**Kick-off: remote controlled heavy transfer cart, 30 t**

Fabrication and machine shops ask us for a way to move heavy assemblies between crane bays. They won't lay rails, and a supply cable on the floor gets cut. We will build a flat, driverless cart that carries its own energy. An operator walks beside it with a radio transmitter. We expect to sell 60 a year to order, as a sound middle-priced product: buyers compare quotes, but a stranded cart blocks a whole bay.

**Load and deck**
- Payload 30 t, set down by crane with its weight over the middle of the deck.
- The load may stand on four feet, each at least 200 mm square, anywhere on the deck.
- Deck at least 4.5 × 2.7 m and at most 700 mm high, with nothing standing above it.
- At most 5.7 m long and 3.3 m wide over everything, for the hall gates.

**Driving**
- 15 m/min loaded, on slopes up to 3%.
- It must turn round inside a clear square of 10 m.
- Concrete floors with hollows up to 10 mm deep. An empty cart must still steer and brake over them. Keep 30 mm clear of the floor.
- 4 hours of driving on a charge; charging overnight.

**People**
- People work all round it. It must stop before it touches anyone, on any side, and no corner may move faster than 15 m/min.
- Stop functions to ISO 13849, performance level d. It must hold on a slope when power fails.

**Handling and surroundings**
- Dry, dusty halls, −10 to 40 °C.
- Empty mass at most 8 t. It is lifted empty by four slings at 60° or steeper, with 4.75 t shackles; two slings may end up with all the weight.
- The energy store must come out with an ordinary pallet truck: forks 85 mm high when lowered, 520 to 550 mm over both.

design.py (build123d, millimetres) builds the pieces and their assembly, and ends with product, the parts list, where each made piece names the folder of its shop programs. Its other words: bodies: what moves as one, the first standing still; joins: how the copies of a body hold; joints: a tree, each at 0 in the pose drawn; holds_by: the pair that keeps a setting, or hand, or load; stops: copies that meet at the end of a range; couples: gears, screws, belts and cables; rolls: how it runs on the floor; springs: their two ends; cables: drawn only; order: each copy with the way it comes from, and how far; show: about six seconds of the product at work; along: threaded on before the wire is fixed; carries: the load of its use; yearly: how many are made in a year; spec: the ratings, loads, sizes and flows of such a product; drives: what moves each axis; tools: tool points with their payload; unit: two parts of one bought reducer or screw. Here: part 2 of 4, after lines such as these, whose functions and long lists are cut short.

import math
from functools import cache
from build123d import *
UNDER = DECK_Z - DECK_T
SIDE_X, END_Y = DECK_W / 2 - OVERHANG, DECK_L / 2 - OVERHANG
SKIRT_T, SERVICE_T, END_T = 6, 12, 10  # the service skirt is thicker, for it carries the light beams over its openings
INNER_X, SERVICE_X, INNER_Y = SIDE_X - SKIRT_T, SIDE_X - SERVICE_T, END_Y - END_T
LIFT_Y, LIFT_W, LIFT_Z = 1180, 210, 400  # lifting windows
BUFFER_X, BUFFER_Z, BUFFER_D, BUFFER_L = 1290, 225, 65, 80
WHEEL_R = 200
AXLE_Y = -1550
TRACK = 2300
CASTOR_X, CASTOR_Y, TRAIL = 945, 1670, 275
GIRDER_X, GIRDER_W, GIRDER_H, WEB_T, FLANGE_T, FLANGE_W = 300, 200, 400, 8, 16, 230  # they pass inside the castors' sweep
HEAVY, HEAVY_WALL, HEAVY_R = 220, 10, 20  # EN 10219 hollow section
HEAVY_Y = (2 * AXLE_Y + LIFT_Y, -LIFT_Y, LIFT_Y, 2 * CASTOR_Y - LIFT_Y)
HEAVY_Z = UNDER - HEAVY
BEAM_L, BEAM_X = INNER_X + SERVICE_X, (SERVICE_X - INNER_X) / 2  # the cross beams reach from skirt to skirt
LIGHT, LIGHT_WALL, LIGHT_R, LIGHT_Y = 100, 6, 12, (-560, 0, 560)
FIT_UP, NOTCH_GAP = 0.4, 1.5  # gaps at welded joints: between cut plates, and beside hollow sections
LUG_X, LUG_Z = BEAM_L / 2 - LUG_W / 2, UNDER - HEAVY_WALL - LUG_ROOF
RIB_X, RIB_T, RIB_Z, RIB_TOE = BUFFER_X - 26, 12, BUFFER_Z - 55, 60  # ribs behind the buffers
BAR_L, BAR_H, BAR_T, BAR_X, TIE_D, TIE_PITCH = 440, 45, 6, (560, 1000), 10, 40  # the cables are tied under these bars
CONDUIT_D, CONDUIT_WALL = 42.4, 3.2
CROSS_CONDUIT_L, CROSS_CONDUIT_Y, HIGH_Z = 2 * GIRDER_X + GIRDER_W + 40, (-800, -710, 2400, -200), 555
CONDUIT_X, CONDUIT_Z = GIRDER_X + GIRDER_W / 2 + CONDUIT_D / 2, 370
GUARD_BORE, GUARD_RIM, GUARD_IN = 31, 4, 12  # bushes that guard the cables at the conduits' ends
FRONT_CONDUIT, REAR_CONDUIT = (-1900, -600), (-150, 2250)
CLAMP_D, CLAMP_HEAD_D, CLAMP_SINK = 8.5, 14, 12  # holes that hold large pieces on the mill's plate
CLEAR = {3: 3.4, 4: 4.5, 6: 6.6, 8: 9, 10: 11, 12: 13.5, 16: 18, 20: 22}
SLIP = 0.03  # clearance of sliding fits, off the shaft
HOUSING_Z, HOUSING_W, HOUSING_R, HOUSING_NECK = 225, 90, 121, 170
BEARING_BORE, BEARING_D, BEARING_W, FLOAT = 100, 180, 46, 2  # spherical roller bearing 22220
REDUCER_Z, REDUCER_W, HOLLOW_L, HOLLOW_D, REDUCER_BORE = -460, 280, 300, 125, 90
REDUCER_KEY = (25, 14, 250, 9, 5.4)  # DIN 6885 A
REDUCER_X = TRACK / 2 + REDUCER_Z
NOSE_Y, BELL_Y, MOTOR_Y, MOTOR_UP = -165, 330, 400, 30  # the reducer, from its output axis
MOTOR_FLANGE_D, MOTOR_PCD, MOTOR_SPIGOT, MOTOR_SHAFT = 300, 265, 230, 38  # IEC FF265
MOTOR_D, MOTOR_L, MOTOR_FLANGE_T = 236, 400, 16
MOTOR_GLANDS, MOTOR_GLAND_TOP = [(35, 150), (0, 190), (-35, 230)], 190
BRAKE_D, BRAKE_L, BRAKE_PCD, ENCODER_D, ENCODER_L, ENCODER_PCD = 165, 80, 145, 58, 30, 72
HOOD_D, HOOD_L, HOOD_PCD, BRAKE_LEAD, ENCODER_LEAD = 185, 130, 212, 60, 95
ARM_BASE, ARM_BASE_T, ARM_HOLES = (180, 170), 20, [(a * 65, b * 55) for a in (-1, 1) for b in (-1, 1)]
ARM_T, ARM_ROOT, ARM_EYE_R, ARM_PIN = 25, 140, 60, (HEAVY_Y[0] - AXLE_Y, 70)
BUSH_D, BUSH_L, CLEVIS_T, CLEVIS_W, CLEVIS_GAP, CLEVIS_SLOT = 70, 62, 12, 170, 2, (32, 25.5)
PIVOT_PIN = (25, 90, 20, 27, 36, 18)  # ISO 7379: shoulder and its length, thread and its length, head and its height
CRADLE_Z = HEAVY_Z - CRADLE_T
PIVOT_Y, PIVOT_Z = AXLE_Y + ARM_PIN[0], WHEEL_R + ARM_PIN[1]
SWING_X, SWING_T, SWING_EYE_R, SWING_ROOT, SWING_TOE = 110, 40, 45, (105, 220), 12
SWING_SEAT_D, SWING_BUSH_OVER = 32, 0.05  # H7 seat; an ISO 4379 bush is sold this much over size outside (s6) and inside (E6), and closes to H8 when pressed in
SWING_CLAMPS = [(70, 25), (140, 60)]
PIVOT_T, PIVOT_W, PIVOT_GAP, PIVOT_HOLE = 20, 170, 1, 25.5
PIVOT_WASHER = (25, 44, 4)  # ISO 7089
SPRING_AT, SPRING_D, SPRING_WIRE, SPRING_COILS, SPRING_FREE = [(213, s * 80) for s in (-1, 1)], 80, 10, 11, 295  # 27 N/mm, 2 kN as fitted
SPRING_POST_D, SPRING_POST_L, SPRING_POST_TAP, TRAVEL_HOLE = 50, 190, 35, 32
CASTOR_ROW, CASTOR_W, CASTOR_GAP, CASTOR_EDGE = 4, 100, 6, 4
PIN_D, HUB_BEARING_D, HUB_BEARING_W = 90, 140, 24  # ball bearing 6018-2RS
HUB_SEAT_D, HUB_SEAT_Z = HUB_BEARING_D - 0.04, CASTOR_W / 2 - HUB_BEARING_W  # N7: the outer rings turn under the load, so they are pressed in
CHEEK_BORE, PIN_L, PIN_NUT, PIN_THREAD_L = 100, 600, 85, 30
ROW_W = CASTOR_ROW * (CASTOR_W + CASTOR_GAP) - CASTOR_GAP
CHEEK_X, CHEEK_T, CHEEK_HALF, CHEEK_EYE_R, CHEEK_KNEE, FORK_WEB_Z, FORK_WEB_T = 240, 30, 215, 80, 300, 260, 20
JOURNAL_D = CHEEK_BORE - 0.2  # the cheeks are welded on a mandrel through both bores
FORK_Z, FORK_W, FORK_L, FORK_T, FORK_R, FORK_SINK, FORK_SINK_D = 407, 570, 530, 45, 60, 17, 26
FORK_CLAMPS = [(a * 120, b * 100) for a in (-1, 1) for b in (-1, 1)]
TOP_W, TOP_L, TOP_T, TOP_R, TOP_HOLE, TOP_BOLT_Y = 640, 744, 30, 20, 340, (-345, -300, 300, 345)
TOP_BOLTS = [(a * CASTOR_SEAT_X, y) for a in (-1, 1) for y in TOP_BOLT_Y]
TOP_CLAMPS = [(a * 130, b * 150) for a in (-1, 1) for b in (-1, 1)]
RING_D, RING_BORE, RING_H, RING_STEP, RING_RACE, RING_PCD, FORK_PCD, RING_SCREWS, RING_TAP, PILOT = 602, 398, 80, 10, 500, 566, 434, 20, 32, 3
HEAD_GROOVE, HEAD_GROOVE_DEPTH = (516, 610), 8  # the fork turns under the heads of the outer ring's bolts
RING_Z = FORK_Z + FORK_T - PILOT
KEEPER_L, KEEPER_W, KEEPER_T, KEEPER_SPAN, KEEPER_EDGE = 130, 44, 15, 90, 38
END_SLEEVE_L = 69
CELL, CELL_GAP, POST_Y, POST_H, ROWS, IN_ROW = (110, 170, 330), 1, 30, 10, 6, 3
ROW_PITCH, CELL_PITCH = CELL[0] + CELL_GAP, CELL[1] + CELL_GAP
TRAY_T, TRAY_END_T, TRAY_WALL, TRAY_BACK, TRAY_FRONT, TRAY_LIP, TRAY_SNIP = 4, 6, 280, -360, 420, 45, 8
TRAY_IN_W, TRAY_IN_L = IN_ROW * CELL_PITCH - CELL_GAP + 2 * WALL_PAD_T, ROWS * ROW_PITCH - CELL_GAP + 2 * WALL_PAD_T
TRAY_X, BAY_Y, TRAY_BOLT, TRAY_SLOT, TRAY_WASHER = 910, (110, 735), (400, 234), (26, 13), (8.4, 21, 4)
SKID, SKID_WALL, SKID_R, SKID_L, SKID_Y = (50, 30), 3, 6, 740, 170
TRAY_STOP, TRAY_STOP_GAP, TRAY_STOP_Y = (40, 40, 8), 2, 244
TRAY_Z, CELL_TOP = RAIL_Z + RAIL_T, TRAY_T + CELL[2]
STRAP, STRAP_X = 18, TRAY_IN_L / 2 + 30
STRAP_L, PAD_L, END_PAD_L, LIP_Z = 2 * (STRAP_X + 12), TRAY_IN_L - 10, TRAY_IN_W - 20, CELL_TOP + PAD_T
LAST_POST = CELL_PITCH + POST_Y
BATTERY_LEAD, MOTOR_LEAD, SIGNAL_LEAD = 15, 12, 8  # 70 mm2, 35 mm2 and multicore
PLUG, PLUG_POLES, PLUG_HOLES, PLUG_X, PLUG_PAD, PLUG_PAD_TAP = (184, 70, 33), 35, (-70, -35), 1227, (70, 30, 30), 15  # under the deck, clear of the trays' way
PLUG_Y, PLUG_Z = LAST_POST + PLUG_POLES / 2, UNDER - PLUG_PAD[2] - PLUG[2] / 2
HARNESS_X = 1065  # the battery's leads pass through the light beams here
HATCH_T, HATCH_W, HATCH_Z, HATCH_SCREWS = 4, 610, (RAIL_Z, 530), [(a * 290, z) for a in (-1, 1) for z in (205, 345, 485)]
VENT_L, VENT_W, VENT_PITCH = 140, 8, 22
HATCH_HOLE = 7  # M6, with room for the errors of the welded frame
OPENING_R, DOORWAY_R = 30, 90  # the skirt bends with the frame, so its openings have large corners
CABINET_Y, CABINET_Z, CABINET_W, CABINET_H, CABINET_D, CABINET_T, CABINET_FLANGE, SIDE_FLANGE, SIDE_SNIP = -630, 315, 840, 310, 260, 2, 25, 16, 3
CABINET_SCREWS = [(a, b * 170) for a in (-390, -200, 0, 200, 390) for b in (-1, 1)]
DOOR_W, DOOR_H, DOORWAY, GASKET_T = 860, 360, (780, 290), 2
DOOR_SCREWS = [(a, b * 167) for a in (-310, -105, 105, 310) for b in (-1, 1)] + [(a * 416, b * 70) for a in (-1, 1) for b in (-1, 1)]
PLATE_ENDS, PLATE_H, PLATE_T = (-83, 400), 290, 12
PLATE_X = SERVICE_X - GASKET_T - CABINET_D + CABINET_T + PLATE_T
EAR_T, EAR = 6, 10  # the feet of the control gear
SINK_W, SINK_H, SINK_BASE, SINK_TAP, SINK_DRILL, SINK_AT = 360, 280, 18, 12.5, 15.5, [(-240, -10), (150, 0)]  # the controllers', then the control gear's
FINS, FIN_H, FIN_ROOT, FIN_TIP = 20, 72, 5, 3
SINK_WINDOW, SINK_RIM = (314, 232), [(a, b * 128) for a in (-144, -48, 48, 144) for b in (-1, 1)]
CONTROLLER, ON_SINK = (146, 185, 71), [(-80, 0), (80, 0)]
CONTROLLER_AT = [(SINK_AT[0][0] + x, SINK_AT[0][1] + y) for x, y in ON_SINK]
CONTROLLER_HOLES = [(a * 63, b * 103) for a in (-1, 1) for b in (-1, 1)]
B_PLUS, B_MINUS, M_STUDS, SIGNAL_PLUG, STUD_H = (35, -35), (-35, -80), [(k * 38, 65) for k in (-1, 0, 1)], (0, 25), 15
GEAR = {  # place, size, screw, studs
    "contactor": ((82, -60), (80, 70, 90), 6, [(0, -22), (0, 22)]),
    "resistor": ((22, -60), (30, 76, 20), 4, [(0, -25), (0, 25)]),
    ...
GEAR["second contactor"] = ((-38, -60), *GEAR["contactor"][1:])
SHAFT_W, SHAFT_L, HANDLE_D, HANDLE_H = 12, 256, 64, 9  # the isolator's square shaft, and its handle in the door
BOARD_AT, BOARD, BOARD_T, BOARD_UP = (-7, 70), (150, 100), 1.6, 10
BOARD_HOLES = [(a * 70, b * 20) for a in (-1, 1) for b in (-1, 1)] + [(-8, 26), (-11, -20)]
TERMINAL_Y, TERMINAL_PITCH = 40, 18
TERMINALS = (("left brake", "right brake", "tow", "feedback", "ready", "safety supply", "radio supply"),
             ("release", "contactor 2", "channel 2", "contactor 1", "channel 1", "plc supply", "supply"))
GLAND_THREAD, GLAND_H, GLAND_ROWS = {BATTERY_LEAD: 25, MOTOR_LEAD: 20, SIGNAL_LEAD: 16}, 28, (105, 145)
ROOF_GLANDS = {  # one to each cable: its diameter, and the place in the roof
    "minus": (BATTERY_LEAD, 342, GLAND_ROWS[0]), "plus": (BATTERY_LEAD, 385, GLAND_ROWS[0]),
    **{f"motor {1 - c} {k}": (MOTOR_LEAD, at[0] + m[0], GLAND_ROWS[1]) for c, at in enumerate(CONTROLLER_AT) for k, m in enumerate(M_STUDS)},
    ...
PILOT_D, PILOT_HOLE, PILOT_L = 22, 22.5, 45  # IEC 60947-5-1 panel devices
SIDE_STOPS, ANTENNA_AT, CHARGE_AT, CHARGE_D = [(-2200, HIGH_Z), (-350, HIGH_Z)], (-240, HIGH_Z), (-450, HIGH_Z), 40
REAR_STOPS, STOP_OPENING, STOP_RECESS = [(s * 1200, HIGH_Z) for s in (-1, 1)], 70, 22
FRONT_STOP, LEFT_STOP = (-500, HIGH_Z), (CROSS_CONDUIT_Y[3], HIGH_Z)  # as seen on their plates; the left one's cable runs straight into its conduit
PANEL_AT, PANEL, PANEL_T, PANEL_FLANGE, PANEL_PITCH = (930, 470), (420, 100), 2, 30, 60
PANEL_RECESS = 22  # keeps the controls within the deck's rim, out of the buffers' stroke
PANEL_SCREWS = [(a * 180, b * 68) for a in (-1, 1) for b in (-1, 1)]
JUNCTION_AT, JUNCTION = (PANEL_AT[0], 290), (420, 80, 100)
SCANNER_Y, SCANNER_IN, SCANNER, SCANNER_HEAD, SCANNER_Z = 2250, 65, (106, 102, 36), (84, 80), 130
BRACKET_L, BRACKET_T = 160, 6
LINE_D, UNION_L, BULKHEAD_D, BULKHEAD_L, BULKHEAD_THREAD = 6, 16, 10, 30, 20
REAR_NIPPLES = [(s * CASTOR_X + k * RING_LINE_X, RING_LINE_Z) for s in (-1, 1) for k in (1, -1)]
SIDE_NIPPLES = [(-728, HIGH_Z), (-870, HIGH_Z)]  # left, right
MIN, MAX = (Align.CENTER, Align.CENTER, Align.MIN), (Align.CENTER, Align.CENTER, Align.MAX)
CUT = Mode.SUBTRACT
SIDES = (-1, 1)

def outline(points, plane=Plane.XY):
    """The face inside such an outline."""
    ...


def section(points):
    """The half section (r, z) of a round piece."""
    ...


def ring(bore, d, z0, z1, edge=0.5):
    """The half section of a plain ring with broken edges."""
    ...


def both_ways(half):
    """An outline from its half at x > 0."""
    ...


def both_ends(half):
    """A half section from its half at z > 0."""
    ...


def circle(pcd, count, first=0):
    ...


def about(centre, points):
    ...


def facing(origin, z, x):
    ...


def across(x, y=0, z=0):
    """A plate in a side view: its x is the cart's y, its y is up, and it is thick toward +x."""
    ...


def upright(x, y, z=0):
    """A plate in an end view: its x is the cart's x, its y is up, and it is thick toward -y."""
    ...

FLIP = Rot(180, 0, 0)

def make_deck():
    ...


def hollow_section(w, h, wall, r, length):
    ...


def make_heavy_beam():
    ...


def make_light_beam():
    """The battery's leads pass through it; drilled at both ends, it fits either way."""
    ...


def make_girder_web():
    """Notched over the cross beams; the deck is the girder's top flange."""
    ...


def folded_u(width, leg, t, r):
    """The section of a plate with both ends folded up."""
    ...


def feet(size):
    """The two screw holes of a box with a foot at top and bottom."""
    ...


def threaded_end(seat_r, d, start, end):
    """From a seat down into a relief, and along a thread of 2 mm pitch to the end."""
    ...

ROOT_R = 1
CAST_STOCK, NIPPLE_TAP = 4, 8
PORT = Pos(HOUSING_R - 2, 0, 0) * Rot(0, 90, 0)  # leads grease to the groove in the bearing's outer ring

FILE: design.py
@cache
def make_swing_lug():
    """Drawn about the cradle's pivot."""
    (near, far), top, r = SWING_ROOT, CRADLE_Z - PIVOT_Z, SWING_EYE_R
    with BuildPart() as lug:
        extrude(outline([(far, top), (near, top), (near - top + r, r, 20), (-r, r, 40), (-r, -r, 40), (r / 2, -r, 40), (far, top - SWING_TOE)]), SWING_T)
        Hole(SWING_SEAT_D / 2)
        with Locations(SWING_CLAMPS):
            Hole(CLAMP_D / 2)
    return lug.part


@cache
def make_cradle_spring():
    with BuildPart() as spring:
        with BuildSketch():
            Circle(SPRING_D / 2)
            Circle(SPRING_D / 2 - SPRING_WIRE, mode=CUT)
        extrude(amount=HEAVY)
    return spring.part


# ================================================================ castor
TOP_RECESS, FORK_RECESS = (RING_RACE - 15, RING_D + 0.2), (RING_BORE - 0.2, HEAD_GROOVE[1])
RING_HOLES, FORK_HOLES = circle(RING_PCD, RING_SCREWS, 180 / RING_SCREWS), circle(FORK_PCD, RING_SCREWS, 180 / RING_SCREWS)


@cache
def make_castor_top_plate():
    """Drawn upside down."""
    with BuildPart() as plate:
        with BuildSketch():
            RectangleRounded(TOP_W, TOP_L, TOP_R)
            Circle(TOP_HOLE / 2, mode=CUT)
        extrude(amount=TOP_T)
        with BuildSketch(Plane.XY.offset(TOP_T)):  # centres the slewing ring
            Circle(TOP_RECESS[1] / 2)
            Circle(TOP_RECESS[0] / 2, mode=CUT)
        extrude(amount=-PILOT, mode=CUT)
        for d, places in ((16, RING_HOLES), (CLEAR[20], TOP_BOLTS), (CLAMP_D, TOP_CLAMPS)):
            with Locations(places):
                Hole(d / 2)
    return plate.part


@cache
def make_fork_plate():
    with BuildPart() as plate:
        with BuildSketch():
            RectangleRounded(FORK_W, FORK_L, FORK_R)
        extrude(amount=FORK_T)
        for (inner, outer), depth in ((FORK_RECESS, PILOT), (HEAD_GROOVE, HEAD_GROOVE_DEPTH)):  # the first leaves a spigot for the slewing ring
            with BuildSketch(Plane.XY.offset(FORK_T)):
                Circle(outer / 2)
                Circle(inner / 2, mode=CUT)
            extrude(amount=-depth, mode=CUT)
        with Locations(FORK_HOLES):
            Hole(CLEAR[16] / 2)
            Hole(FORK_SINK_D / 2, FORK_SINK)
        with Locations(FORK_CLAMPS):
            Hole(CLAMP_D / 2)
    return plate.part


KEEPER_HOLES = [(s * KEEPER_SPAN / 2, KEEPER_EDGE + KEEPER_W / 2) for s in SIDES]  # from the pin's axis


@cache
def make_fork_cheek():
    with BuildPart() as cheek:
        low, tail = WHEEL_R - CHEEK_EYE_R, TRAIL + CHEEK_EYE_R
        extrude(outline([(-CHEEK_HALF, FORK_Z), (-CHEEK_HALF, CHEEK_KNEE + 40, 30), (TRAIL - 60, low, 70), (tail, low, 70), (tail, CHEEK_KNEE, 70), (CHEEK_HALF, FORK_Z)]), CHEEK_T)
        with Locations((TRAIL, WHEEL_R)):
            Hole(CHEEK_BORE / 2)
            with Locations(KEEPER_HOLES):
                Hole(10 / 2)
    return cheek.part


@cache
def make_fork_web():
    with BuildPart() as web:
        extrude(outline(both_ways([(CHEEK_X, FORK_WEB_Z), (CHEEK_X, FORK_Z, -15)])), FORK_WEB_T)
    return web.part


PIN_SHOULDER = -ROW_W / 2
JOURNAL_R = JOURNAL_D / 2 - SLIP
CASTOR_PIN = [(0, -PIN_L / 2), (JOURNAL_R, -PIN_L / 2, -2), (JOURNAL_R, PIN_SHOULDER, -0.5), ((PIN_D - SLIP) / 2, PIN_SHOULDER, ROOT_R),
              *threaded_end((PIN_D - SLIP) / 2, PIN_NUT, PIN_L / 2 - PIN_THREAD_L, PIN_L / 2)]
KEEPER_SLOT, KEEPER_FLOOR = (-CHEEK_X - CHEEK_T - KEEPER_T - 0.5, -CHEEK_X - CHEEK_T + 0.5), KEEPER_EDGE - 0.5


@cache
def make_castor_pin():
    with BuildPart() as pin:
        revolve(section(CASTOR_PIN), Axis.Z)
        with Locations((0, KEEPER_FLOOR, KEEPER_SLOT[0])):
            Box(JOURNAL_D, JOURNAL_D, KEEPER_SLOT[1] - KEEPER_SLOT[0], align=(Align.CENTER, Align.MIN, Align.MIN), mode=CUT)
    return pin.part


@cache
def make_keeper():
    with BuildPart() as keeper:
        with BuildSketch():
            with Locations((0, KEEPER_EDGE + KEEPER_W / 2)):
                RectangleRounded(KEEPER_L, KEEPER_W, 5)
            with Locations(KEEPER_HOLES):
                Circle(CLEAR[10] / 2, mode=CUT)
        extrude(amount=KEEPER_T)
    return keeper.part


BEARING_SPACER, MIDDLE_SLEEVE, END_SLEEVE = (ring(PIN_D, 2 * JOURNAL_R, 0, length) for length in (2 * HUB_SEAT_Z, CASTOR_GAP, END_SLEEVE_L))


@cache
def make_bearing_spacer():
    """Stands between a wheel's two inner rings, and is faced to the length of the hub's shoulder."""
    with BuildPart() as spacer:
        revolve(section(BEARING_SPACER), Axis.Z)
    return spacer.part


@cache
def make_middle_sleeve():
    with BuildPart() as sleeve:
        revolve(section(MIDDLE_SLEEVE), Axis.Z)
    return sleeve.part


@cache
def make_end_sleeve():
    with BuildPart() as sleeve:
        revolve(section(END_SLEEVE), Axis.Z)
    return sleeve.part


# ================================================================ battery
@cache
def make_battery_tray():
    with BuildPart() as tray:
        extrude(outline(folded_u(TRAY_IN_W + 2 * TRAY_T, TRAY_WALL, TRAY_T, TRAY_T), Plane.YZ.offset(TRAY_BACK)), TRAY_FRONT - TRAY_BACK)
        with BuildSketch():
            with Locations([(TRAY_BOLT[0], s * TRAY_BOLT[1]) for s in SIDES]):
                SlotOverall(*TRAY_SLOT, rotation=90)
        extrude(amount=TRAY_T, mode=CUT)
    return tray.part


def make_tray_skid():
    """Reaches below the rails, and stands on a fork of the pallet truck."""
    return hollow_section(*SKID, SKID_WALL, SKID_R, SKID_L)


STRAP_Y, LIP_HOLE_OUT = [k * CELL_PITCH for k in (-1, 0, 1)], STRAP_X - TRAY_IN_L / 2


@cache
def make_tray_end():
    """Drawn from its inner face, y up from the tray's floor, with a lip folded outward; the lip's height sets how far the straps squeeze their pads."""
    top, t = LIP_Z - TRAY_T, TRAY_END_T
    with BuildPart() as end:
        extrude(outline([(0, 0), (top, 0, 2 * t), (top, TRAY_LIP), (top - t, TRAY_LIP), (top - t, t, t), (0, t)], Plane.YZ), (TRAY_IN_W - FIT_UP) / 2, both=True)
        with BuildSketch():
            with Locations([(s * (TRAY_IN_W - FIT_UP) / 2, 0) for s in SIDES]):
                RegularPolygon(TRAY_SNIP, 4)
        extrude(amount=t, mode=CUT)
        with Locations([Pos(x, top, LIP_HOLE_OUT) * Rot(90, 0, 0) for x in STRAP_Y]):
            Hole(6 / 2, 2 * t)
    return end.part


@cache
def make_cell_strap():
    with BuildPart() as strap:
        Box(STRAP_L, STRAP, STRAP, align=MIN)
        with Locations([(s * STRAP_X, 0) for s in SIDES]):
            Hole(HATCH_HOLE / 2)
    return strap.part


@cache
def make_battery_hatch():
    with BuildPart() as hatch:
        with BuildSketch():
            with Locations((0, sum(HATCH_Z) / 2)):
                RectangleRounded(HATCH_W, HATCH_Z[1] - HATCH_Z[0], 10)
            with Locations(HATCH_SCREWS):
                Circle(HATCH_HOLE / 2, mode=CUT)
            with Locations((0, HATCH_Z[1] - 5 * VENT_PITCH)):  # lets the charging gas out
                with GridLocations(VENT_L + 30, VENT_PITCH, 2, 4):
                    SlotOverall(VENT_L, VENT_W, mode=CUT)
        extrude(amount=HATCH_T)
    return hatch.part


# ================================================================ cabinet and panel
BACK_Z = -PLATE_T - CABINET_T  # the cabinet's back, from the face of the mounting plate
SINK_Z = (BACK_Z - GASKET_T, BACK_Z)
SINK_SCREWS, PLATE_SCREWS = (about(at, SINK_RIM) for at in SINK_AT)


def hat_section(width, depth, flange, t):
    """A channel with both rims folded outward, from the outside of its back."""
    h = width / 2
    return both_ways([(h, 0, 2 * t), (h, depth - t, t), (h + flange, depth - t), (h + flange, depth), (h - t, depth, 2 * t), (h - t, t, t)])


@cache
def make_cabinet():
    """Roof, back and floor in one hat section. Between mounting plate and heat sink the back is left bare, and is coated with heat-conducting paste."""
    with BuildPart() as cabinet:
        extrude(outline(hat_section(CABINET_H, CABINET_D, CABINET_FLANGE, CABINET_T), Plane.YZ), CABINET_W / 2, both=True)
        with BuildSketch():
            with Locations(SINK_AT[0]):
                RectangleRounded(*SINK_WINDOW, 5)
        extrude(amount=CABINET_T, mode=CUT)
        with Locations(SINK_SCREWS + PLATE_SCREWS + CABINET_SCREWS):
            Hole(CLEAR[6] / 2)
        for d, x, z in ROOF_GLANDS.values():
            with Locations(Pos(x, CABINET_H / 2, z - BACK_Z) * Rot(90, 0, 0)):
                Hole(GLAND_THREAD[d] / 2 + 0.25, 2 * CABINET_T)
    return cabinet.part


@cache
def make_cabinet_side():
    """Its rim is folded inward, as a seat for the gasket."""
    h, d, t = CABINET_H / 2 - CABINET_T, CABINET_D, CABINET_T
    with BuildPart() as side:
        extrude(outline([(t, 0), (d, 0, 2 * t), (d, SIDE_FLANGE), (d - t, SIDE_FLANGE), (d - t, t, t), (t, t)], Plane.YZ), h, both=True)
        with BuildSketch():
            with Locations([(s * h, t) for s in SIDES]):
                RegularPolygon(SIDE_SNIP, 4)
        extrude(amount=t, mode=CUT)
    return side.part


@cache
def make_cabinet_gasket():
    """One lies under the door, one under the cabinet's rim."""
    with BuildPart() as gasket:
        with BuildSketch():
            RectangleRounded(DOOR_W, DOOR_H, 10)
            RectangleRounded(*DOORWAY, DOORWAY_R, mode=CUT)
            with Locations(DOOR_SCREWS + CABINET_SCREWS):
                Circle(HATCH_HOLE / 2, mode=CUT)
        extrude(amount=GASKET_T)
    return gasket.part


FIN_PITCH = SINK_W / FINS
FIN = both_ways([(FIN_ROOT / 2, -SINK_BASE, 3), (FIN_TIP / 2, -SINK_BASE - FIN_H, 1)])
SINK_PROFILE = [(-SINK_W / 2, -SINK_BASE, 1), (-SINK_W / 2, 0, 1), (SINK_W / 2, 0, 1), (SINK_W / 2, -SINK_BASE, 1),
                *[(SINK_W / 2 - (k + 0.5) * FIN_PITCH + x, z, r) for k in range(FINS) for x, z, r in FIN]]
SINK_TAPS = SINK_RIM + [p for at in ON_SINK for p in about(at, CONTROLLER_HOLES)]


@cache
def make_heat_sink():
    """Its fins stand upright. Its holes are blind, so that it keeps the cabinet sealed, and it fits either place."""
    with BuildPart() as sink:
        extrude(section(SINK_PROFILE), SINK_H / 2, both=True)
        with Locations(SINK_TAPS):
            Hole(6 / 2, SINK_TAP)
            Hole(5 / 2, SINK_DRILL)
    return sink.part


@cache
def make_sink_gasket():
    """Seals the controllers' window, and keeps their heat from the cabinet's wall."""
    with BuildPart() as gasket:
        with BuildSketch():
            RectangleRounded(SINK_W, SINK_H, 5)
            RectangleRounded(*SINK_WINDOW, 5, mode=CUT)
            with Locations(SINK_RIM):
                Circle(HATCH_HOLE / 2, mode=CUT)
        extrude(amount=GASKET_T)
    return gasket.part


def gear_screws(d):
    return [p for at, size, screw, _ in GEAR.values() if screw == d for p in about(at, feet(size))]


CONTROLLER_SCREWS = [p for at in CONTROLLER_AT for p in about(at, CONTROLLER_HOLES)]
PLATE_TAPS = {6: gear_screws(6), 4: gear_screws(4), 3: about(BOARD_AT, BOARD_HOLES)}


@cache
def make_mounting_plate():
    """Carries the control gear, and leads its heat to the sink behind the cabinet's back."""
    with BuildPart() as plate:
        with BuildSketch():
            with Locations((sum(PLATE_ENDS) / 2, 0)):
                RectangleRounded(PLATE_ENDS[1] - PLATE_ENDS[0], PLATE_H, 5)
            for d, places in (*PLATE_TAPS.items(), (CLEAR[6], PLATE_SCREWS)):
                with Locations(places):
                    Circle(d / 2, mode=CUT)
        extrude(amount=PLATE_T)
    return plate.part


@cache
def make_cabinet_door():
    with BuildPart() as door:
        with BuildSketch():
            RectangleRounded(DOOR_W, DOOR_H, 10)
            with Locations(DOOR_SCREWS):
                Circle(HATCH_HOLE / 2, mode=CUT)
            with Locations(GEAR["isolator"][0]):
                Circle(CHARGE_D / 2 + 0.25, mode=CUT)
        extrude(amount=HATCH_T)
    return door.part


PANEL_HOLES = [((k - 3) * PANEL_PITCH, 0) for k in range(7)]
PANEL_D = PANEL_RECESS + 2 * PANEL_T


@cache
def make_control_panel():
    """A hat section, sunk into its window in the rear plate."""
    with BuildPart() as panel:
        extrude(outline(hat_section(PANEL[1], PANEL_D, PANEL_FLANGE, PANEL_T), Plane.YZ), PANEL[0] / 2, both=True)
        for d, places in ((HATCH_HOLE, PANEL_SCREWS), (PILOT_HOLE, PANEL_HOLES)):
            with Locations(places):
                Hole(d / 2)
    return panel.part


TERMINAL_AT = {name: ((k - 3) * TERMINAL_PITCH, s * TERMINAL_Y) for s, row in zip((1, -1), TERMINALS) for k, name in enumerate(row)}


@cache
def make_stop_relay_board():
    with BuildPart() as board:
        with BuildSketch():
            Rectangle(*BOARD)
            with Locations(BOARD_HOLES):
                Circle(3.2 / 2, mode=CUT)
        extrude(amount=BOARD_T)
    return board.part


# ================================================================ bought: fastenings
CAP_HEAD = {4: (7, 3), 6: (10, 5), 8: (13, 6), 12: (18, 10), 16: (24, 14), 20: (30, 17)}  # ISO 4762: head, key
HEX_HEAD = {6: (10, 4), 8: (13, 5.3), 10: (16, 6.4), 16: (24, 10), 20: (30, 12.5)}  # ISO 4017: flats, height
LOCK_NUT = {16: (14.8, 19.6), 20: (18, 24)}  # ISO 7040: hexagon, overall


def hexagon(flats, z=0):
    return outline(circle(flats / math.cos(math.pi / 6), 6), Plane.XY.offset(z))


@cache
def make_cap_screw(d, length):
    head, key = CAP_HEAD[d]
    with BuildPart() as screw:
        revolve(section([(0, -length), (d / 2, -length, -0.5), (d / 2, 0), (head / 2, 0), (head / 2, d, -d / 10), (0, d)]), Axis.Z)
        extrude(hexagon(key, d), -0.55 * d, mode=CUT)
    return screw.part


@cache
def make_shoulder_screw(size):
    """Its nut is drawn against the shoulder, and doesn't pinch the clevis."""
    d, length, m, threaded, head, high = size
    with BuildPart() as screw:
        revolve(section([(0, -length - threaded), (m / 2, -length - threaded, -1), (m / 2, -length), (d / 2 - SLIP, -length), (d / 2 - SLIP, 0), (head / 2, 0), (head / 2, high, -1), (0, high)]), Axis.Z)
        extrude(hexagon(d // 2, high), -8, mode=CUT)
    return screw.part


@cache
def make_washer(bore, d, t):
    with BuildPart() as washer:
        Cylinder(d / 2, t, align=MIN)
        Hole(bore / 2)
    return washer.part


@cache
def make_hex_bolt(d, length):
    with BuildPart() as bolt:
        extrude(hexagon(HEX_HEAD[d][0]), HEX_HEAD[d][1])
        Cylinder(d / 2, length, align=MAX)
    return bolt.part


@cache
def make_button_screw(length):
    with BuildPart() as screw:
        revolve(section([(0, -length), (3, -length, -0.5), (3, 0), (5.25, 0), (5.25, 1), (2.9, 3.3, 1), (0, 3.3)]), Axis.Z)
        extrude(hexagon(4, 3.3), -2.1, mode=CUT)
    return screw.part


@cache
def make_board_screw():
    with BuildPart() as screw:
        revolve(section([(0, -6), (1.5, -6), (1.5, 0), (2.8, 0), (2.8, 2.4, 1.2), (0, 2.4)]), Axis.Z)
    return screw.part


@cache
def make_port_plug(d):
    with BuildPart() as plug:
        Cylinder(d / 2, 6, align=MAX)
        extrude(hexagon(d / 2), -3, mode=CUT)
    return plug.part


@cache
def make_lock_nut(d):
    with BuildPart() as nut:
        extrude(hexagon(HEX_HEAD[d][0]), LOCK_NUT[d][0])
        Cylinder(0.47 * HEX_HEAD[d][0], LOCK_NUT[d][1], align=MIN)
        Hole(d / 2)
    return nut.part


THIN_NUT = 5


@cache
def make_thin_nut(d):
    with BuildPart() as nut:
        extrude(hexagon(d + 6), THIN_NUT)
        Hole(d / 2)
    return nut.part


@cache
def make_slotted_nut(d, outside, width):
    with BuildPart() as nut:
        revolve(section([(d / 2, 0), (outside / 2 - 5, 0), (outside / 2, 3), (outside / 2, width), (d / 2, width)]), Axis.Z)
        with PolarLocations(outside / 2, 4):
            Box(7, 8, 2 * width, mode=CUT)
    return nut.part


@cache
def make_key(key):
    with BuildPart() as bar:
        with BuildSketch():
            SlotOverall(key[2], key[0])
        extrude(amount=key[1])
    return bar.part


NIPPLE_HEAD = [(2.3, 3), (2.3, 6), (3.3, 8, 2), (2, 10), (0, 10)]  # DIN 71412 A


@cache
def make_grease_nipple():
    with BuildPart() as nipple:
        revolve(section([(0, -5.5), (3, -5.5), (3, 0), *NIPPLE_HEAD]), Axis.Z)
        extrude(hexagon(7), 3)
    return nipple.part


@cache
def make_bulkhead_nipple():
    """The nipple outside, a threaded barrel through the wall, and the line's connector behind it."""
    r = BULKHEAD_D / 2
    with BuildPart() as nipple:
        revolve(section([(0, -BULKHEAD_L), (r - 0.7, -BULKHEAD_L), (r - 0.7, -BULKHEAD_THREAD), (r, -BULKHEAD_THREAD), (r, 0), *[(x, z + 2, *more) for x, z, *more in NIPPLE_HEAD]]), Axis.Z)
        extrude(hexagon(17), 5)
    return nipple.part


@cache
def make_line_union(d):
    with BuildPart() as union:
        revolve(section([(0, -5.5), (d / 2, -5.5), (d / 2, 0), (5, 1), (5, UNION_L), (0, UNION_L)]), Axis.Z)
        for z, high in ((0, 5), (UNION_L - 9, 8)):  # body and cap nut
            extrude(hexagon(12, z), high)
    return union.part


@cache
def make_board_spacer():
    with BuildPart() as spacer:
        extrude(hexagon(5.5), BOARD_UP)
        Cylinder(1.5, 6, align=MAX)
        with Locations((0, 0, BOARD_UP)):
            Hole(1.5, 7)
    return spacer.part


# ================================================================ bought: bearings and seals
RACE_R = 80


@cache
def make_axle_bearing_inner():
    """The inner ring with its two rows of rollers."""
    w = BEARING_W / 2
    with BuildPart() as inner:
        Sphere(RACE_R)
        revolve(section(both_ends([(BEARING_BORE / 2, w, -2), (59, w), (59, w - 4), (RACE_R + 1, w - 4)])), Axis.Z, mode=Mode.INTERSECT)
    return inner.part


@cache
def make_axle_bearing_outer():
    with BuildPart() as outer:
        revolve(section(ring(2 * RACE_R - 20, BEARING_D, -BEARING_W / 2, BEARING_W / 2, 2)), Axis.Z)
        Sphere(RACE_R + 0.05, mode=CUT)
    return outer.part


HUB_RACES, HUB_BALL_D = (105, 125), 15


@cache
def make_wheel_bearing_inner():
    """The inner ring with its row of balls."""
    with BuildPart() as inner:
        revolve(section(ring(PIN_D, HUB_RACES[0], -HUB_BEARING_W / 2, HUB_BEARING_W / 2, 1.5)), Axis.Z)
        Torus(sum(HUB_RACES) / 4, HUB_BALL_D / 2)
    return inner.part


@cache
def make_wheel_bearing_outer():
    """The outer ring with both seals."""
    w, land, lip = HUB_BEARING_W / 2, HUB_RACES[1] / 2, HUB_RACES[0] / 2 + 0.1
    with BuildPart() as outer:
        revolve(section(both_ends([(land, w - 2.5), (lip, w - 2.5), (lip, w - 1), (land, w - 1), (land, w), (HUB_BEARING_D / 2, w, -1.5)])), Axis.Z)
        Torus(sum(HUB_RACES) / 4, HUB_BALL_D / 2 + 0.05, mode=CUT)
    return outer.part


@cache
def make_lip_seal(bore, d, width):
    """The lip faces outward: it keeps dirt out, and lets spent grease pass."""
    with BuildPart() as seal:
        b, r = bore / 2, d / 2
        revolve(section([(r, width), (r, 0), (b + 1, 0), (b + 1, width / 2), (b, 2 * width / 3), (b + 1, width - 1), (b + 3.5, width - 1), (b + 3.5, 2), (r - 2, 2), (r - 2, width)]), Axis.Z)
    return seal.part


BALL_D, RING_PORTS = 30, [Rot(0, 0, 90 * k) * Pos(RING_D / 2 - 1, 0, RING_H / 2) * Rot(0, 90, 0) for k in range(4)]


@cache
def make_slewing_ring_inner():
    """The inner ring with its row of balls."""
    with BuildPart() as inner:
        revolve(section(ring(RING_BORE, RING_RACE - 2, 0, RING_H - RING_STEP, 1)), Axis.Z)
        with Locations((0, 0, RING_H / 2)):
            Torus(RING_RACE / 2, BALL_D / 2)
        with Locations(FORK_HOLES):
            Hole(16 / 2, RING_TAP)
    return inner.part


@cache
def make_slewing_ring_outer():
    with BuildPart() as outer:
        revolve(section(ring(RING_RACE + 2, RING_D, RING_STEP, RING_H, 1)), Axis.Z)
        with Locations((0, 0, RING_H / 2)):
            Torus(RING_RACE / 2, BALL_D / 2 + 0.1, mode=CUT)
        with Locations(RING_HOLES):
            Hole(CLEAR[16] / 2)
        with Locations(RING_PORTS):
            Cylinder(8, 2, align=MIN, mode=CUT)
            Hole(10 / 2, NIPPLE_TAP)
    return outer.part


@cache
def make_torque_bush():
    with BuildPart() as bush:
        revolve(section(both_ends([(PIVOT_PIN[0] / 2, BUSH_L / 2), (20, BUSH_L / 2), (20, BUSH_L / 2 - 3.5), (BUSH_D / 2, BUSH_L / 2 - 3.5, -1)])), Axis.Z)
    return bush.part


@cache
def make_swing_bush():
    with BuildPart() as bush:
        revolve(section(ring(PIVOT_PIN[0] + SWING_BUSH_OVER, SWING_SEAT_D + SWING_BUSH_OVER, -SWING_T / 2, SWING_T / 2)), Axis.Z)
    return bush.part


# ================================================================ bought: reducer, motor, brake, encoder
INPUT_AXIS = Plane((0, 0, MOTOR_UP), x_dir=(-1, 0, 0), z_dir=(0, 1, 0))
MOTOR_HOLES, BRAKE_HOLES, HOOD_HOLES, ENCODER_HOLES = circle(MOTOR_PCD, 4, 45), circle(BRAKE_PCD, 3, 30), circle(HOOD_PCD, 3, 30), circle(ENCODER_PCD, 2)
GEAR_R, CASE_LOW, CASE_TOP, CASE_WALL = 125, -145, 165, 14

@cache
def make_reducer_case():
    with BuildPart() as case:
        extrude(outline([(NOSE_Y, CASE_LOW, 40), (150, CASE_LOW, 80), (BELL_Y, -85, 20), (BELL_Y, 145, 20), (200, CASE_TOP, 80), (NOSE_Y, CASE_TOP, 40)], Plane.YZ), REDUCER_W / 2, both=True)
        with Locations(Plane.YZ):  # bearing bosses of the output and the two middle stages
            Cylinder(100, REDUCER_W + 12)
            with Locations((160, -25), (245, MOTOR_UP)):
                Cylinder(42, REDUCER_W + 8)
        with Locations((0, 60, CASE_TOP)):  # inspection cover and breather
            Box(140, 160, 6, align=MIN)
            Cylinder(11, 20, align=MIN)
        with Locations(INPUT_AXIS):
            with Locations((0, 0, BELL_Y)):
                Cone(90, 112, MOTOR_Y - BELL_Y - 20, align=MIN)
            with Locations((0, 0, MOTOR_Y)):
                Cylinder(MOTOR_FLANGE_D / 2, 20, align=MAX)
                Cylinder(MOTOR_SPIGOT / 2, 5, align=MAX, mode=CUT)
                Cylinder(30.05, 120, align=MAX, mode=CUT)
                with Locations((0, 0, BELL_Y - MOTOR_Y - 10)):  # the input shaft's bearing
                    Cylinder(40.05, 20.2, mode=CUT)
                with Locations(MOTOR_HOLES):
                    Hole(12 / 2, 20)
        extrude(outline([(-GEAR_R - 3, CASE_LOW + CASE_WALL, 30), (145, CASE_LOW + CASE_WALL, 60), (BELL_Y - 30, -80, 10), (BELL_Y - 30, 132, 10), (195, CASE_TOP - CASE_WALL, 60), (-GEAR_R - 3, CASE_TOP - CASE_WALL, 30)], Plane.YZ),
                REDUCER_W / 2 - 20, both=True, mode=CUT)
        with Locations(Plane.YZ):
            Hole(HOLLOW_D / 2 + 0.05)
        with Locations([Pos(x, NOSE_Y, MOTOR_UP + z) * Rot(90, 0, 0) for x, z in ARM_HOLES]):
            Hole(16 / 2, 29)
    return case.part


@cache
def make_reducer_output():
    """The hollow shaft with its wheel."""
    with BuildPart() as shaft:
        revolve(section(both_ends([(REDUCER_BORE / 2, HOLLOW_L / 2, -1), (HOLLOW_D / 2, HOLLOW_L / 2), (HOLLOW_D / 2, REDUCER_W / 2 - 20.1), (72, REDUCER_W / 2 - 20.1), (72, 55), (GEAR_R, 55, -3)])), Axis.Z)
        Box(REDUCER_BORE / 2 + REDUCER_KEY[4], REDUCER_KEY[0], HOLLOW_L, align=(Align.MIN, Align.CENTER, Align.CENTER), mode=CUT)
    return shaft.part


@cache
def make_reducer_input():
    """Coupling and bevel pinion, drawn from the motor's flange; the two middle stages are left out."""
    tip, wall = GEAR_R + 0.2 - MOTOR_Y, BELL_Y - 30 - MOTOR_Y
    with BuildPart() as shaft:
        revolve(section([(0, tip), (32, tip), (40, tip + 40), (20, tip + 40), (20, wall - 10), (30, wall - 10), (30, wall + 10), (40, wall + 10), (40, wall + 30), (30, wall + 30), (30, -8), (MOTOR_SHAFT / 2, -8, -1), (MOTOR_SHAFT / 2, -84), (0, -84)]), Axis.Z)
        Box(10, MOTOR_SHAFT / 2 + 3.3, 84, align=(Align.CENTER, Align.MIN, Align.MAX), mode=CUT)
    return shaft.part


@cache
def make_motor_stator():
    """Drawn from its flange toward its tail, y up."""
    r = MOTOR_D / 2
    with BuildPart() as stator:
        revolve(section([(22.55, -4), (MOTOR_SPIGOT / 2 - SLIP, -4, -1), (MOTOR_SPIGOT / 2 - SLIP, 0), (MOTOR_FLANGE_D / 2, 0), (MOTOR_FLANGE_D / 2, MOTOR_FLANGE_T, -2), (r - 8, MOTOR_FLANGE_T), (r - 8, 50), (r, 50, -2),
                         (r, MOTOR_L, -2), (22.55, MOTOR_L), (22.55, MOTOR_L - 30), (100, MOTOR_L - 30), (100, 275), (76, 275), (76, 65), (100, 65), (100, 30), (22.55, 30)]), Axis.Z)
        with Locations((0, r + 15, 190)):  # terminal box
            Box(130, 70, 130)
        with Locations([Pos(x, MOTOR_GLAND_TOP, z) * Rot(-90, 0, 0) for x, z in MOTOR_GLANDS]):
            Cylinder(13, 25, align=MAX)
        with Locations(MOTOR_HOLES):
            Hole(CLEAR[12] / 2, MOTOR_FLANGE_T)
        for d, places in ((8, BRAKE_HOLES), (6, HOOD_HOLES)):
            with Locations([(*p, MOTOR_L) for p in places]):
                Hole(d / 2, 3 * d)
    return stator.part


TAIL_D, STUB_D = 30, 12


@cache
def make_motor_rotor():
    """Keyed shaft, squirrel cage, and the tail for brake and encoder."""
    tail = MOTOR_L + BRAKE_L + ENCODER_L
    with BuildPart() as rotor:
        revolve(section([(0, -80), (MOTOR_SHAFT / 2 - SLIP / 2, -80, -1), (MOTOR_SHAFT / 2 - SLIP / 2, -4), (22.5, -4), (22.5, 30.1), (28, 30.1), (28, 45), (68, 45), (75, 70), (75, 270), (68, 295), (28, 295),
                         (28, MOTOR_L - 30.1), (22.5, MOTOR_L - 30.1), (22.5, MOTOR_L + 0.3), (TAIL_D / 2, MOTOR_L + 0.3), (TAIL_D / 2, MOTOR_L + 36, -1), (STUB_D / 2, MOTOR_L + 36), (STUB_D / 2, tail, -0.5), (0, tail)]), Axis.Z)
        with Locations((0, MOTOR_SHAFT / 2 - 1, -42)):
            Box(10, 8, 66)
        with Locations((0, TAIL_D / 2 - 0.5, MOTOR_L + 17)):
            Box(8, 7, 26)
    return rotor.part


@cache
def make_brake_body():
    """Magnet, coil, springs and pressure plate on three distance sleeves."""
    r = BRAKE_D / 2
    with BuildPart() as brake:
        revolve(section([(30, 12.6), (r, 12.6), (r, 24), (r - 3, 24), (r - 3, 26), (r, 26), (r, BRAKE_L, -2), (10, BRAKE_L), (10, 45), (30, 45)]), Axis.Z)
        with Locations(BRAKE_HOLES):
            Cylinder(7.5, 14, align=MIN)
            Hole(CLEAR[8] / 2)
        with Locations([(*p, BRAKE_L) for p in ENCODER_HOLES]):
            Hole(4 / 2, 14)
    return brake.part


@cache
def make_brake_disc():
    """The friction disc on its toothed hub, as released."""
    with BuildPart() as disc:
        revolve(section([(TAIL_D / 2, 0.3), (62, 0.3), (62, 12.3), (26, 12.3), (26, 32), (TAIL_D / 2, 32)]), Axis.Z)
        Box(8, TAIL_D / 2 + 3.3, 80, align=(Align.CENTER, Align.MIN, Align.CENTER), mode=CUT)
    return disc.part


@cache
def make_encoder_body():
    with BuildPart() as encoder:
        Cylinder(ENCODER_D / 2, ENCODER_L, align=MIN)
        with BuildSketch():
            SlotCenterToCenter(ENCODER_PCD, 14)
        extrude(amount=EAR_T)
        with Locations(ENCODER_HOLES):
            Hole(CLEAR[4] / 2)
        revolve(section([(0, 0), (10.05, 0), (10.05, 11.9), (22.5, 11.9), (22.5, 16.1), (10.05, 16.1), (10.05, ENCODER_L), (0, ENCODER_L)]), Axis.Z, mode=CUT)
    return encoder.part


@cache
def make_encoder_wheel():
    with BuildPart() as wheel:
        revolve(section([(STUB_D / 2, 1), (10, 1), (10, 12), (22, 12), (22, 16), (10, 16), (10, ENCODER_L - 1), (STUB_D / 2, ENCODER_L - 1)]), Axis.Z)
    return wheel.part


@cache
def make_brake_hood():
    r = HOOD_D / 2
    with BuildPart() as hood:
        revolve(section([(r - 3, 0), (MOTOR_D / 2 - 3, 0), (MOTOR_D / 2 - 3, EAR_T), (r, EAR_T), (r, HOOD_L, 12), (0, HOOD_L), (0, HOOD_L - 3), (r - 3, HOOD_L - 3, 9)]), Axis.Z)
        with Locations(HOOD_HOLES):
            Hole(CLEAR[6] / 2, EAR_T)
        with Locations([Pos(0, r, z) * Rot(90, 0, 0) for z in (BRAKE_LEAD, ENCODER_LEAD)]):
            Hole(SIGNAL_LEAD / 2, 6)
    return hood.part


# ================================================================ bought: electrics and fittings
@cache
def make_buffer():
    with BuildPart() as buffer:
        revolve(section([(0, -35), (8, -35, -1), (8, 0), (BUFFER_D / 2, 0), (BUFFER_D / 2, BUFFER_L, 6), (0, BUFFER_L)]), Axis.Z)
    return buffer.part


@cache
def make_cell():
    with BuildPart() as cell:
        with BuildSketch():
            RectangleRounded(*CELL[:2], 5)
        extrude(amount=CELL[2])
        with Locations((32, 62, CELL[2])):  # valve
            Cylinder(10, 5, align=MIN)
        with Locations([(0, s * POST_Y, CELL[2] + POST_H) for s in SIDES]):
            Cylinder(10, POST_H, align=MAX)
            Hole(8 / 2, 17)
    return cell.part


LUG_REACH, LUG_UP, LUG_TURN, CAP_D, TONGUE_T = 42, 8, 35, 28, 4


def terminal_caps(xs, body):
    """Copper eyes, moulded into rubber caps that reach down over the cells' posts."""
    with BuildPart() as caps:
        add(body)
        with Locations([(x, 0, -LUG_UP) for x in xs]):
            Cylinder(CAP_D / 2, 3 * LUG_UP, align=MIN)
        with Locations([(x, 0) for x in xs]):
            Cylinder(10.2, LUG_UP, align=MAX, mode=CUT)
            Hole(8.4 / 2)
        with Locations([(x, 0, TONGUE_T) for x in xs]):
            Cylinder(10.2, 2 * LUG_UP, align=MIN, mode=CUT)
    return caps.part


def cable_from(x, length):
    return Solid.make_cylinder(BATTERY_LEAD / 2, length, Plane((x, 0, LUG_UP), z_dir=(1, 0, 0)))


@cache
def make_cell_link():
    return terminal_caps([s * ROW_PITCH / 2 for s in SIDES], cable_from(-ROW_PITCH / 2, ROW_PITCH))


@cache
def make_main_fuse():
    """It takes the place of one link in each tray, so that no lead is unfused."""
    return terminal_caps([s * ROW_PITCH / 2 for s in SIDES], cable_from(-ROW_PITCH / 2, ROW_PITCH) + Solid.make_box(64, 36, 3 * LUG_UP, Plane((-32, -18, -LUG_UP))))


@cache
def make_cable_lug():
    return terminal_caps([0], cable_from(0, LUG_REACH))


@cache
def make_terminal_bolt():
    """Its insulated head, with a captive spring washer, closes the cap."""
    with BuildPart() as bolt:
        Cylinder(10, 5, align=MIN)
        extrude(hexagon(13), 2 * LUG_UP - TONGUE_T)
        Cylinder(8 / 2, 16, align=MAX)
    return bolt.part


@cache
def make_battery_plug():
    """Both halves, mated; the screws pass between the poles of the fixed half."""
    length, width, high = PLUG
    with BuildPart() as plug:
        with BuildSketch(Plane.YZ):
            with Locations((0, high / 2)):
                RectangleRounded(width, high, 5)
        extrude(amount=length / 2, both=True)
        with Locations([(x, 0) for x in PLUG_HOLES]):
            Hole(CLEAR[6] / 2)
    return plug.part


def stud():
    return section([(0, 0), (8, 0), (8, 8), (4, 8), (4, STUD_H), (0, STUD_H)])


@cache
def make_motor_controller():
    w, h, depth = CONTROLLER
    with BuildPart() as controller:
        Box(w, h + 4 * EAR, EAR_T, align=MIN)
        extrude(outline(both_ways([(w / 2, 0), (w / 2, depth, -10)]), Plane.XZ), h / 2, both=True)
        with Locations(CONTROLLER_HOLES):
            Hole(CLEAR[6] / 2)
        with Locations([(*p, depth) for p in (B_PLUS, B_MINUS, *M_STUDS)]):
            add(Solid.revolve(stud(), 360, Axis.Z))
        with Locations((*SIGNAL_PLUG, depth)):
            Box(50, 16, STUD_H, align=MIN)
    return controller.part


def footed_box(size, screw):
    with BuildPart() as box:
        with BuildSketch():
            RectangleRounded(*size[:2], 4)
        extrude(amount=size[2])
        with BuildSketch():
            SlotCenterToCenter(size[1] + 2 * EAR, 16, rotation=90)
        extrude(amount=EAR_T)
        with Locations(feet(size)):
            Hole(CLEAR[screw] / 2)
    return box.part


@cache
def make_control_gear(name):
    _, size, screw, studs = GEAR[name]
    with BuildPart() as gear:
        add(footed_box(size, screw))
        for at in studs:
            with Locations((*at, size[2])):
                add(Solid.revolve(stud(), 360, Axis.Z))
        if not studs:  # plug-in terminal strips
            with Locations([(0, s * (size[1] / 2 - 12), size[2]) for s in SIDES]):
                Box(size[0] - 14, 12, STUD_H, align=MIN)
        if "fuse" in name:  # the fuse link, from stud to stud
            with Locations((0, 0, size[2])):
                Box(2 * studs[1][0] or 18, 2 * studs[1][1] or 22, 7, align=MIN)
        if name == "isolator":
            Box(SHAFT_W, SHAFT_W, SHAFT_L, align=MIN)
    return gear.part


@cache
def make_isolator_handle():
    """Sealed in the door, it takes the isolator's shaft, and frees the door only when it is off."""
    with BuildPart() as handle:
        revolve(section([(0, -BARREL + 6), (SHAFT_W, -BARREL), (CHARGE_D / 2, -BARREL), (CHARGE_D / 2, 0), (HANDLE_D / 2, 0), (HANDLE_D / 2, 2), (0, 2)]), Axis.Z)
        Box(12, HANDLE_D - 6, HANDLE_H, align=MIN)
        with Locations((0, 0, -7)):
            Box(SHAFT_W + 0.2, SHAFT_W + 0.2, BARREL, align=MAX, mode=CUT)
    return handle.part


@cache
def make_junction_box():
    return footed_box(JUNCTION, 6)


@cache
def make_safety_scanner():
    with BuildPart() as scanner:
        add(footed_box(SCANNER, 6))
        Cone(SCANNER_HEAD[0] / 2 - 8, SCANNER_HEAD[0] / 2, SCANNER_HEAD[1], align=MIN)
    return scanner.part


@cache
def make_gland(cable):
    """Drawn shut on its cable."""
    r = GLAND_THREAD[cable] / 2
    with BuildPart() as gland:
        revolve(section([(0, -10), (r, -10), (r, 8), (r + 1.5, 8), (r + 1.5, GLAND_H, 3), (0, GLAND_H)]), Axis.Z)
        extrude(hexagon(2 * r + 5), 5)
        Hole(cable / 2)
    return gland.part


@cache
def make_conduit_bush():
    b, r = GUARD_BORE / 2, CONDUIT_D / 2 - CONDUIT_WALL
    with BuildPart() as bush:
        revolve(section([(b, -GUARD_IN), (r, -GUARD_IN, -1), (r, 0), (CONDUIT_D / 2 - 0.5, 0), (CONDUIT_D / 2 - 0.5, GUARD_RIM, 2), (b, GUARD_RIM, 2)]), Axis.Z)
    return bush.part


@cache
def make_foam_pad(length, width, t):
    with BuildPart() as pad:
        Box(length, width, t, align=MIN)
    return pad.part


HEADS = {  # the outline (r, z) in front of the panel
    "stop": [(15, 0), (15, 12), (11, 12), (11, 18), (20, 18), (20, 32, 9), (0, 34)],
    "button": [(15, 0), (15, 10, -1), (11, 10), (11, 13, 1), (0, 13)],
    "key": [(15, 0), (15, 14, -2), (4, 14), (4, 20), (10, 20), (10, 34, 3), (0, 34)],
    "selector": [(15, 0), (15, 10, -1), (9, 10), (8, 26, 2), (0, 26)],
    "meter": [(15, 0), (15, 12, 2), (0, 12)],
    "socket": [(16, 0), (16, 5), (14, 5), (14, 20, -2), (0, 20)],
    "beacon": [(25, 0), (25, 10), (23, 10), (22, 32, 14), (0, 32)],
    "charger": [(32, 0), (32, 5), (27, 5), (27, 14, 4), (0, 14)],
}
BARREL, ANTENNA_STUD = 25, 20


@cache
def make_panel_device(head, d=PILOT_D, length=PILOT_L):
    """A head, a threaded barrel through the panel, and the terminals behind it."""
    with BuildPart() as device:
        revolve(section([(0, -length), (d / 2 - 1.5, -length, -1), (d / 2 - 1.5, -BARREL), (d / 2, -BARREL), (d / 2, 0), *HEADS[head]]), Axis.Z)
    return device.part


@cache
def make_antenna():
    """A flat puck on a short stud."""
    with BuildPart() as antenna:
        revolve(section([(0, -ANTENNA_STUD), (PILOT_D / 2, -ANTENNA_STUD), (PILOT_D / 2, 0), (40, 0), (40, 3), (36, 14, 8), (0, 14)]), Axis.Z)
    return antenna.part


# ================================================================ places; left (-x) before right
AXLES = [facing((s * TRACK / 2, AXLE_Y, WHEEL_R), (s, 0, 0), (0, 0, 1)) for s in SIDES]
HOUSINGS = [a * Pos(0, 0, s * HOUSING_Z) * Rot(0, 0, -90) for a in AXLES for s in SIDES]  # inner, outer
CASTINGS = [h * Rot(0, 180 * (k < 2), 0) for k, h in enumerate(HOUSINGS)]  # their grease ports face aft
FACES = [h * turn * Pos(0, 0, HOUSING_W / 2) for h in HOUSINGS for turn in (Rot(0, 180, 0), Rot(0, 0, 0))]
SEALED, BLIND = [f for k, f in enumerate(FACES) if k % 4 < 3], FACES[3::4]
BEARINGS = [a * Pos(0, 0, z) for a in AXLES for z in (-HOUSING_Z, HOUSING_Z + FLOAT)]
REDUCERS = [Pos(s * REDUCER_X, AXLE_Y, WHEEL_R) for s in SIDES]
MOTORS = [r * INPUT_AXIS.location * Pos(0, 0, MOTOR_Y) for r in REDUCERS]
TAILS = [m * Pos(0, 0, MOTOR_L) for m in MOTORS]
ARM_PINS = [r * facing((0, *ARM_PIN), (s, 0, 0), (0, s, 0)) for s, r in zip(SIDES, REDUCERS)]
CLEVIS_IN = BUSH_L / 2 + CLEVIS_GAP
PEDESTAL_X = [s * (TRACK / 2 + k * HOUSING_Z) for s in SIDES for k in SIDES]
CRADLES = [facing((s * TRACK / 2, AXLE_Y, HEAVY_Z), (0, 0, -1), (0, 1, 0)) for s in SIDES]
PIVOTS = [facing((s * TRACK / 2 + k * SWING_X, PIVOT_Y, PIVOT_Z), (k, 0, 0), (0, k, 0)) for s in SIDES for k in SIDES]
PIVOT_OUT = SWING_T / 2 + PIVOT_GAP + PIVOT_T
POSTS = [c * Pos(*p, -HEAVY) for c in CRADLES for p in SPRING_AT]
TRAVEL_END = SPRING_POST_L + PIVOT_PIN[1] - PIVOT_WASHER[2]
CASTORS = [Pos(s * CASTOR_X, CASTOR_Y, 0) for s in SIDES]
PINS = [c * across(0, TRAIL, WHEEL_R) for c in CASTORS]
HUBS = [p * Pos(0, 0, PIN_SHOULDER + CASTOR_W / 2 + k * (CASTOR_W + CASTOR_GAP)) for p in PINS for k in range(CASTOR_ROW)]
HUB_BEARINGS = [h * Pos(0, 0, s * (CASTOR_W - HUB_BEARING_W) / 2) for h in HUBS for s in SIDES]
RING_UNIONS, RING_PLUGS = ([c * Pos(0, 0, RING_Z) * p for c in CASTORS for p in RING_PORTS[k::2]] for k in (0, 1))
AXLE_UNIONS, AXLE_PLUGS = ([h * PORT for h in CASTINGS[k::2]] for k in (0, 1))
LUG_PINS = [facing((BEAM_X + s * LUG_X, e * LIFT_Y, LUG_Z), (0, -s, 0), (s, 0, 0)) for e in SIDES for s in SIDES]  # x points outward, y up
TRAYS = [Pos(TRAY_X, y, TRAY_Z) for y in BAY_Y]
ROW_X = [(k - (ROWS - 1) / 2) * ROW_PITCH for k in range(ROWS)]
CELLS = [Pos(x, k * CELL_PITCH, TRAY_T) * Rot(0, 0, 180 * row) for row, x in enumerate(ROW_X) for k in (-1, 0, 1)]
POST_Z = CELL_TOP + POST_H
*LINKS, FUSE_LINK = [Pos(x + ROW_PITCH / 2, SIDES[row % 2] * LAST_POST, POST_Z) for row, x in enumerate(ROW_X[:-1])] + [Pos(x, s * CELL_PITCH / 2, POST_Z) * Rot(0, 0, 90) for x in ROW_X for s in SIDES]
LUGS = [Pos(ROW_X[0], LAST_POST, POST_Z) * Rot(0, 0, LUG_TURN), Pos(ROW_X[-1], LAST_POST, POST_Z)]  # minus, plus
TRAY_BOLTS = [t * Pos(TRAY_BOLT[0], s * TRAY_BOLT[1], TRAY_T) for t in TRAYS for s in SIDES]
TRAY_STOP_X = (TRAY_BACK - TRAY_STOP_GAP - TRAY_STOP[0] / 2, TRAY_FRONT + TRAY_STOP_GAP + TRAY_STOP[0] / 2)
PLUGS = [Pos(PLUG_X, y + PLUG_Y, PLUG_Z - PLUG[2] / 2) for y in BAY_Y]
PLATE = across(PLATE_X, CABINET_Y, CABINET_Z)
GLANDS = {cable: [PLATE * Pos(x, CABINET_H / 2, z) * Rot(-90, 0, 0) for d, x, z in ROOF_GLANDS.values() if d == cable] for cable in GLAND_THREAD}
UNDER_ROOF = Pos(0, 0, -CABINET_T) * FLIP
FAR_SIDE, FRONT, REAR = across(SIDE_X), facing((0, -END_Y, 0), (0, 1, 0), (-1, 0, 0)), upright(0, END_Y)
OUTWARD = Rot(0, 180, 0)  # on an end plate, whose z points into the cart
BUFFERS = [end * Pos(s * BUFFER_X, BUFFER_Z) * OUTWARD for end in (FRONT, REAR) for s in SIDES]
STOPS = [FAR_SIDE * Pos(*p, -STOP_RECESS) for p in SIDE_STOPS] + [REAR * Pos(*p, STOP_RECESS) * OUTWARD for p in REAR_STOPS]
STOPS += [FRONT * Pos(*FRONT_STOP, STOP_RECESS) * OUTWARD, across(-SIDE_X) * Pos(*LEFT_STOP, STOP_RECESS) * OUTWARD]
ANTENNA, CHARGER = FAR_SIDE * Pos(*ANTENNA_AT), FAR_SIDE * Pos(*CHARGE_AT)
PANEL_BACK = REAR * Pos(*PANEL_AT) * OUTWARD
CONTROLS = [PANEL_BACK * Pos(*p, -PANEL_RECESS) for p in PANEL_HOLES]
DEVICES = [(p, BRACKET_T) for p in STOPS] + [(ANTENNA, SERVICE_T)] + [(p, PANEL_T) for p in CONTROLS]  # each with the wall that it sits in
DOOR = FAR_SIDE * Pos(CABINET_Y, CABINET_Z, GASKET_T)
HANDLE = DOOR * Pos(*GEAR["isolator"][0], HATCH_T)
LONG_CONDUITS = ["Front conduit-1", "Rear conduit-1"]
CONDUIT_ENDS = [(facing((s * CROSS_CONDUIT_L / 2, y, HIGH_Z), (s, 0, 0), (0, 0, 1)), f"Cross conduit-{k + 1}") for k, y in enumerate(CROSS_CONDUIT_Y) for s in SIDES]
CONDUIT_ENDS += [(facing((CONDUIT_X, y, CONDUIT_Z), (0, s, 0), (0, 0, 1)), name) for name, ends in zip(LONG_CONDUITS, (FRONT_CONDUIT, REAR_CONDUIT)) for s, y in zip(SIDES, ends)]
CONDUIT_ENDS += [(facing((RIB_X - RIB_T / 2, *SIDE_STOPS[0]), (-1, 0, 0), (0, 0, 1)), "Front rib-2")]
CONDUIT_ENDS += [(facing((HARNESS_X, LIGHT_Y[k] + s * LIGHT / 2, PLUG_Z), (0, s, 0), (0, 0, 1)), f"Light beam-{k + 1}") for k in (1, 2) for s in SIDES]
BRACKETS = [Pos(SERVICE_X - SCANNER_IN, -SCANNER_Y, SCANNER_Z), Pos(SCANNER_IN - INNER_X, SCANNER_Y, SCANNER_Z) * Rot(0, 0, 180)]  # front right, rear left
BARS = [(x, y - LIGHT_Y[2] / 2) for y in LIGHT_Y[:2] for x in BAR_X] + [(-BAR_X[1] - BAR_T, y - LIGHT_Y[2] / 2) for y in LIGHT_Y[:2]]
BULKHEADS = [(FAR_SIDE * Pos(*p), SERVICE_T) for p in SIDE_NIPPLES] + [(REAR * Pos(*p) * OUTWARD, END_T) for p in REAR_NIPPLES]  # each with its wall

if __name__ == "__main__":
    assembly = Compound(children=[
        Pos(0, 0, UNDER) * make_deck(),  # Deck-1
        *[across(BEAM_X, y, UNDER - HEAVY / 2) * make_heavy_beam() for y in HEAVY_Y],  # Heavy beam
        *[across(BEAM_X, y, UNDER - LIGHT / 2) * make_light_beam() for y in LIGHT_Y],  # Light beam
        *[across(s * GIRDER_X + k * (GIRDER_W - WEB_T) / 2 - WEB_T / 2) * make_girder_web() for s in SIDES for k in SIDES],  # Girder web
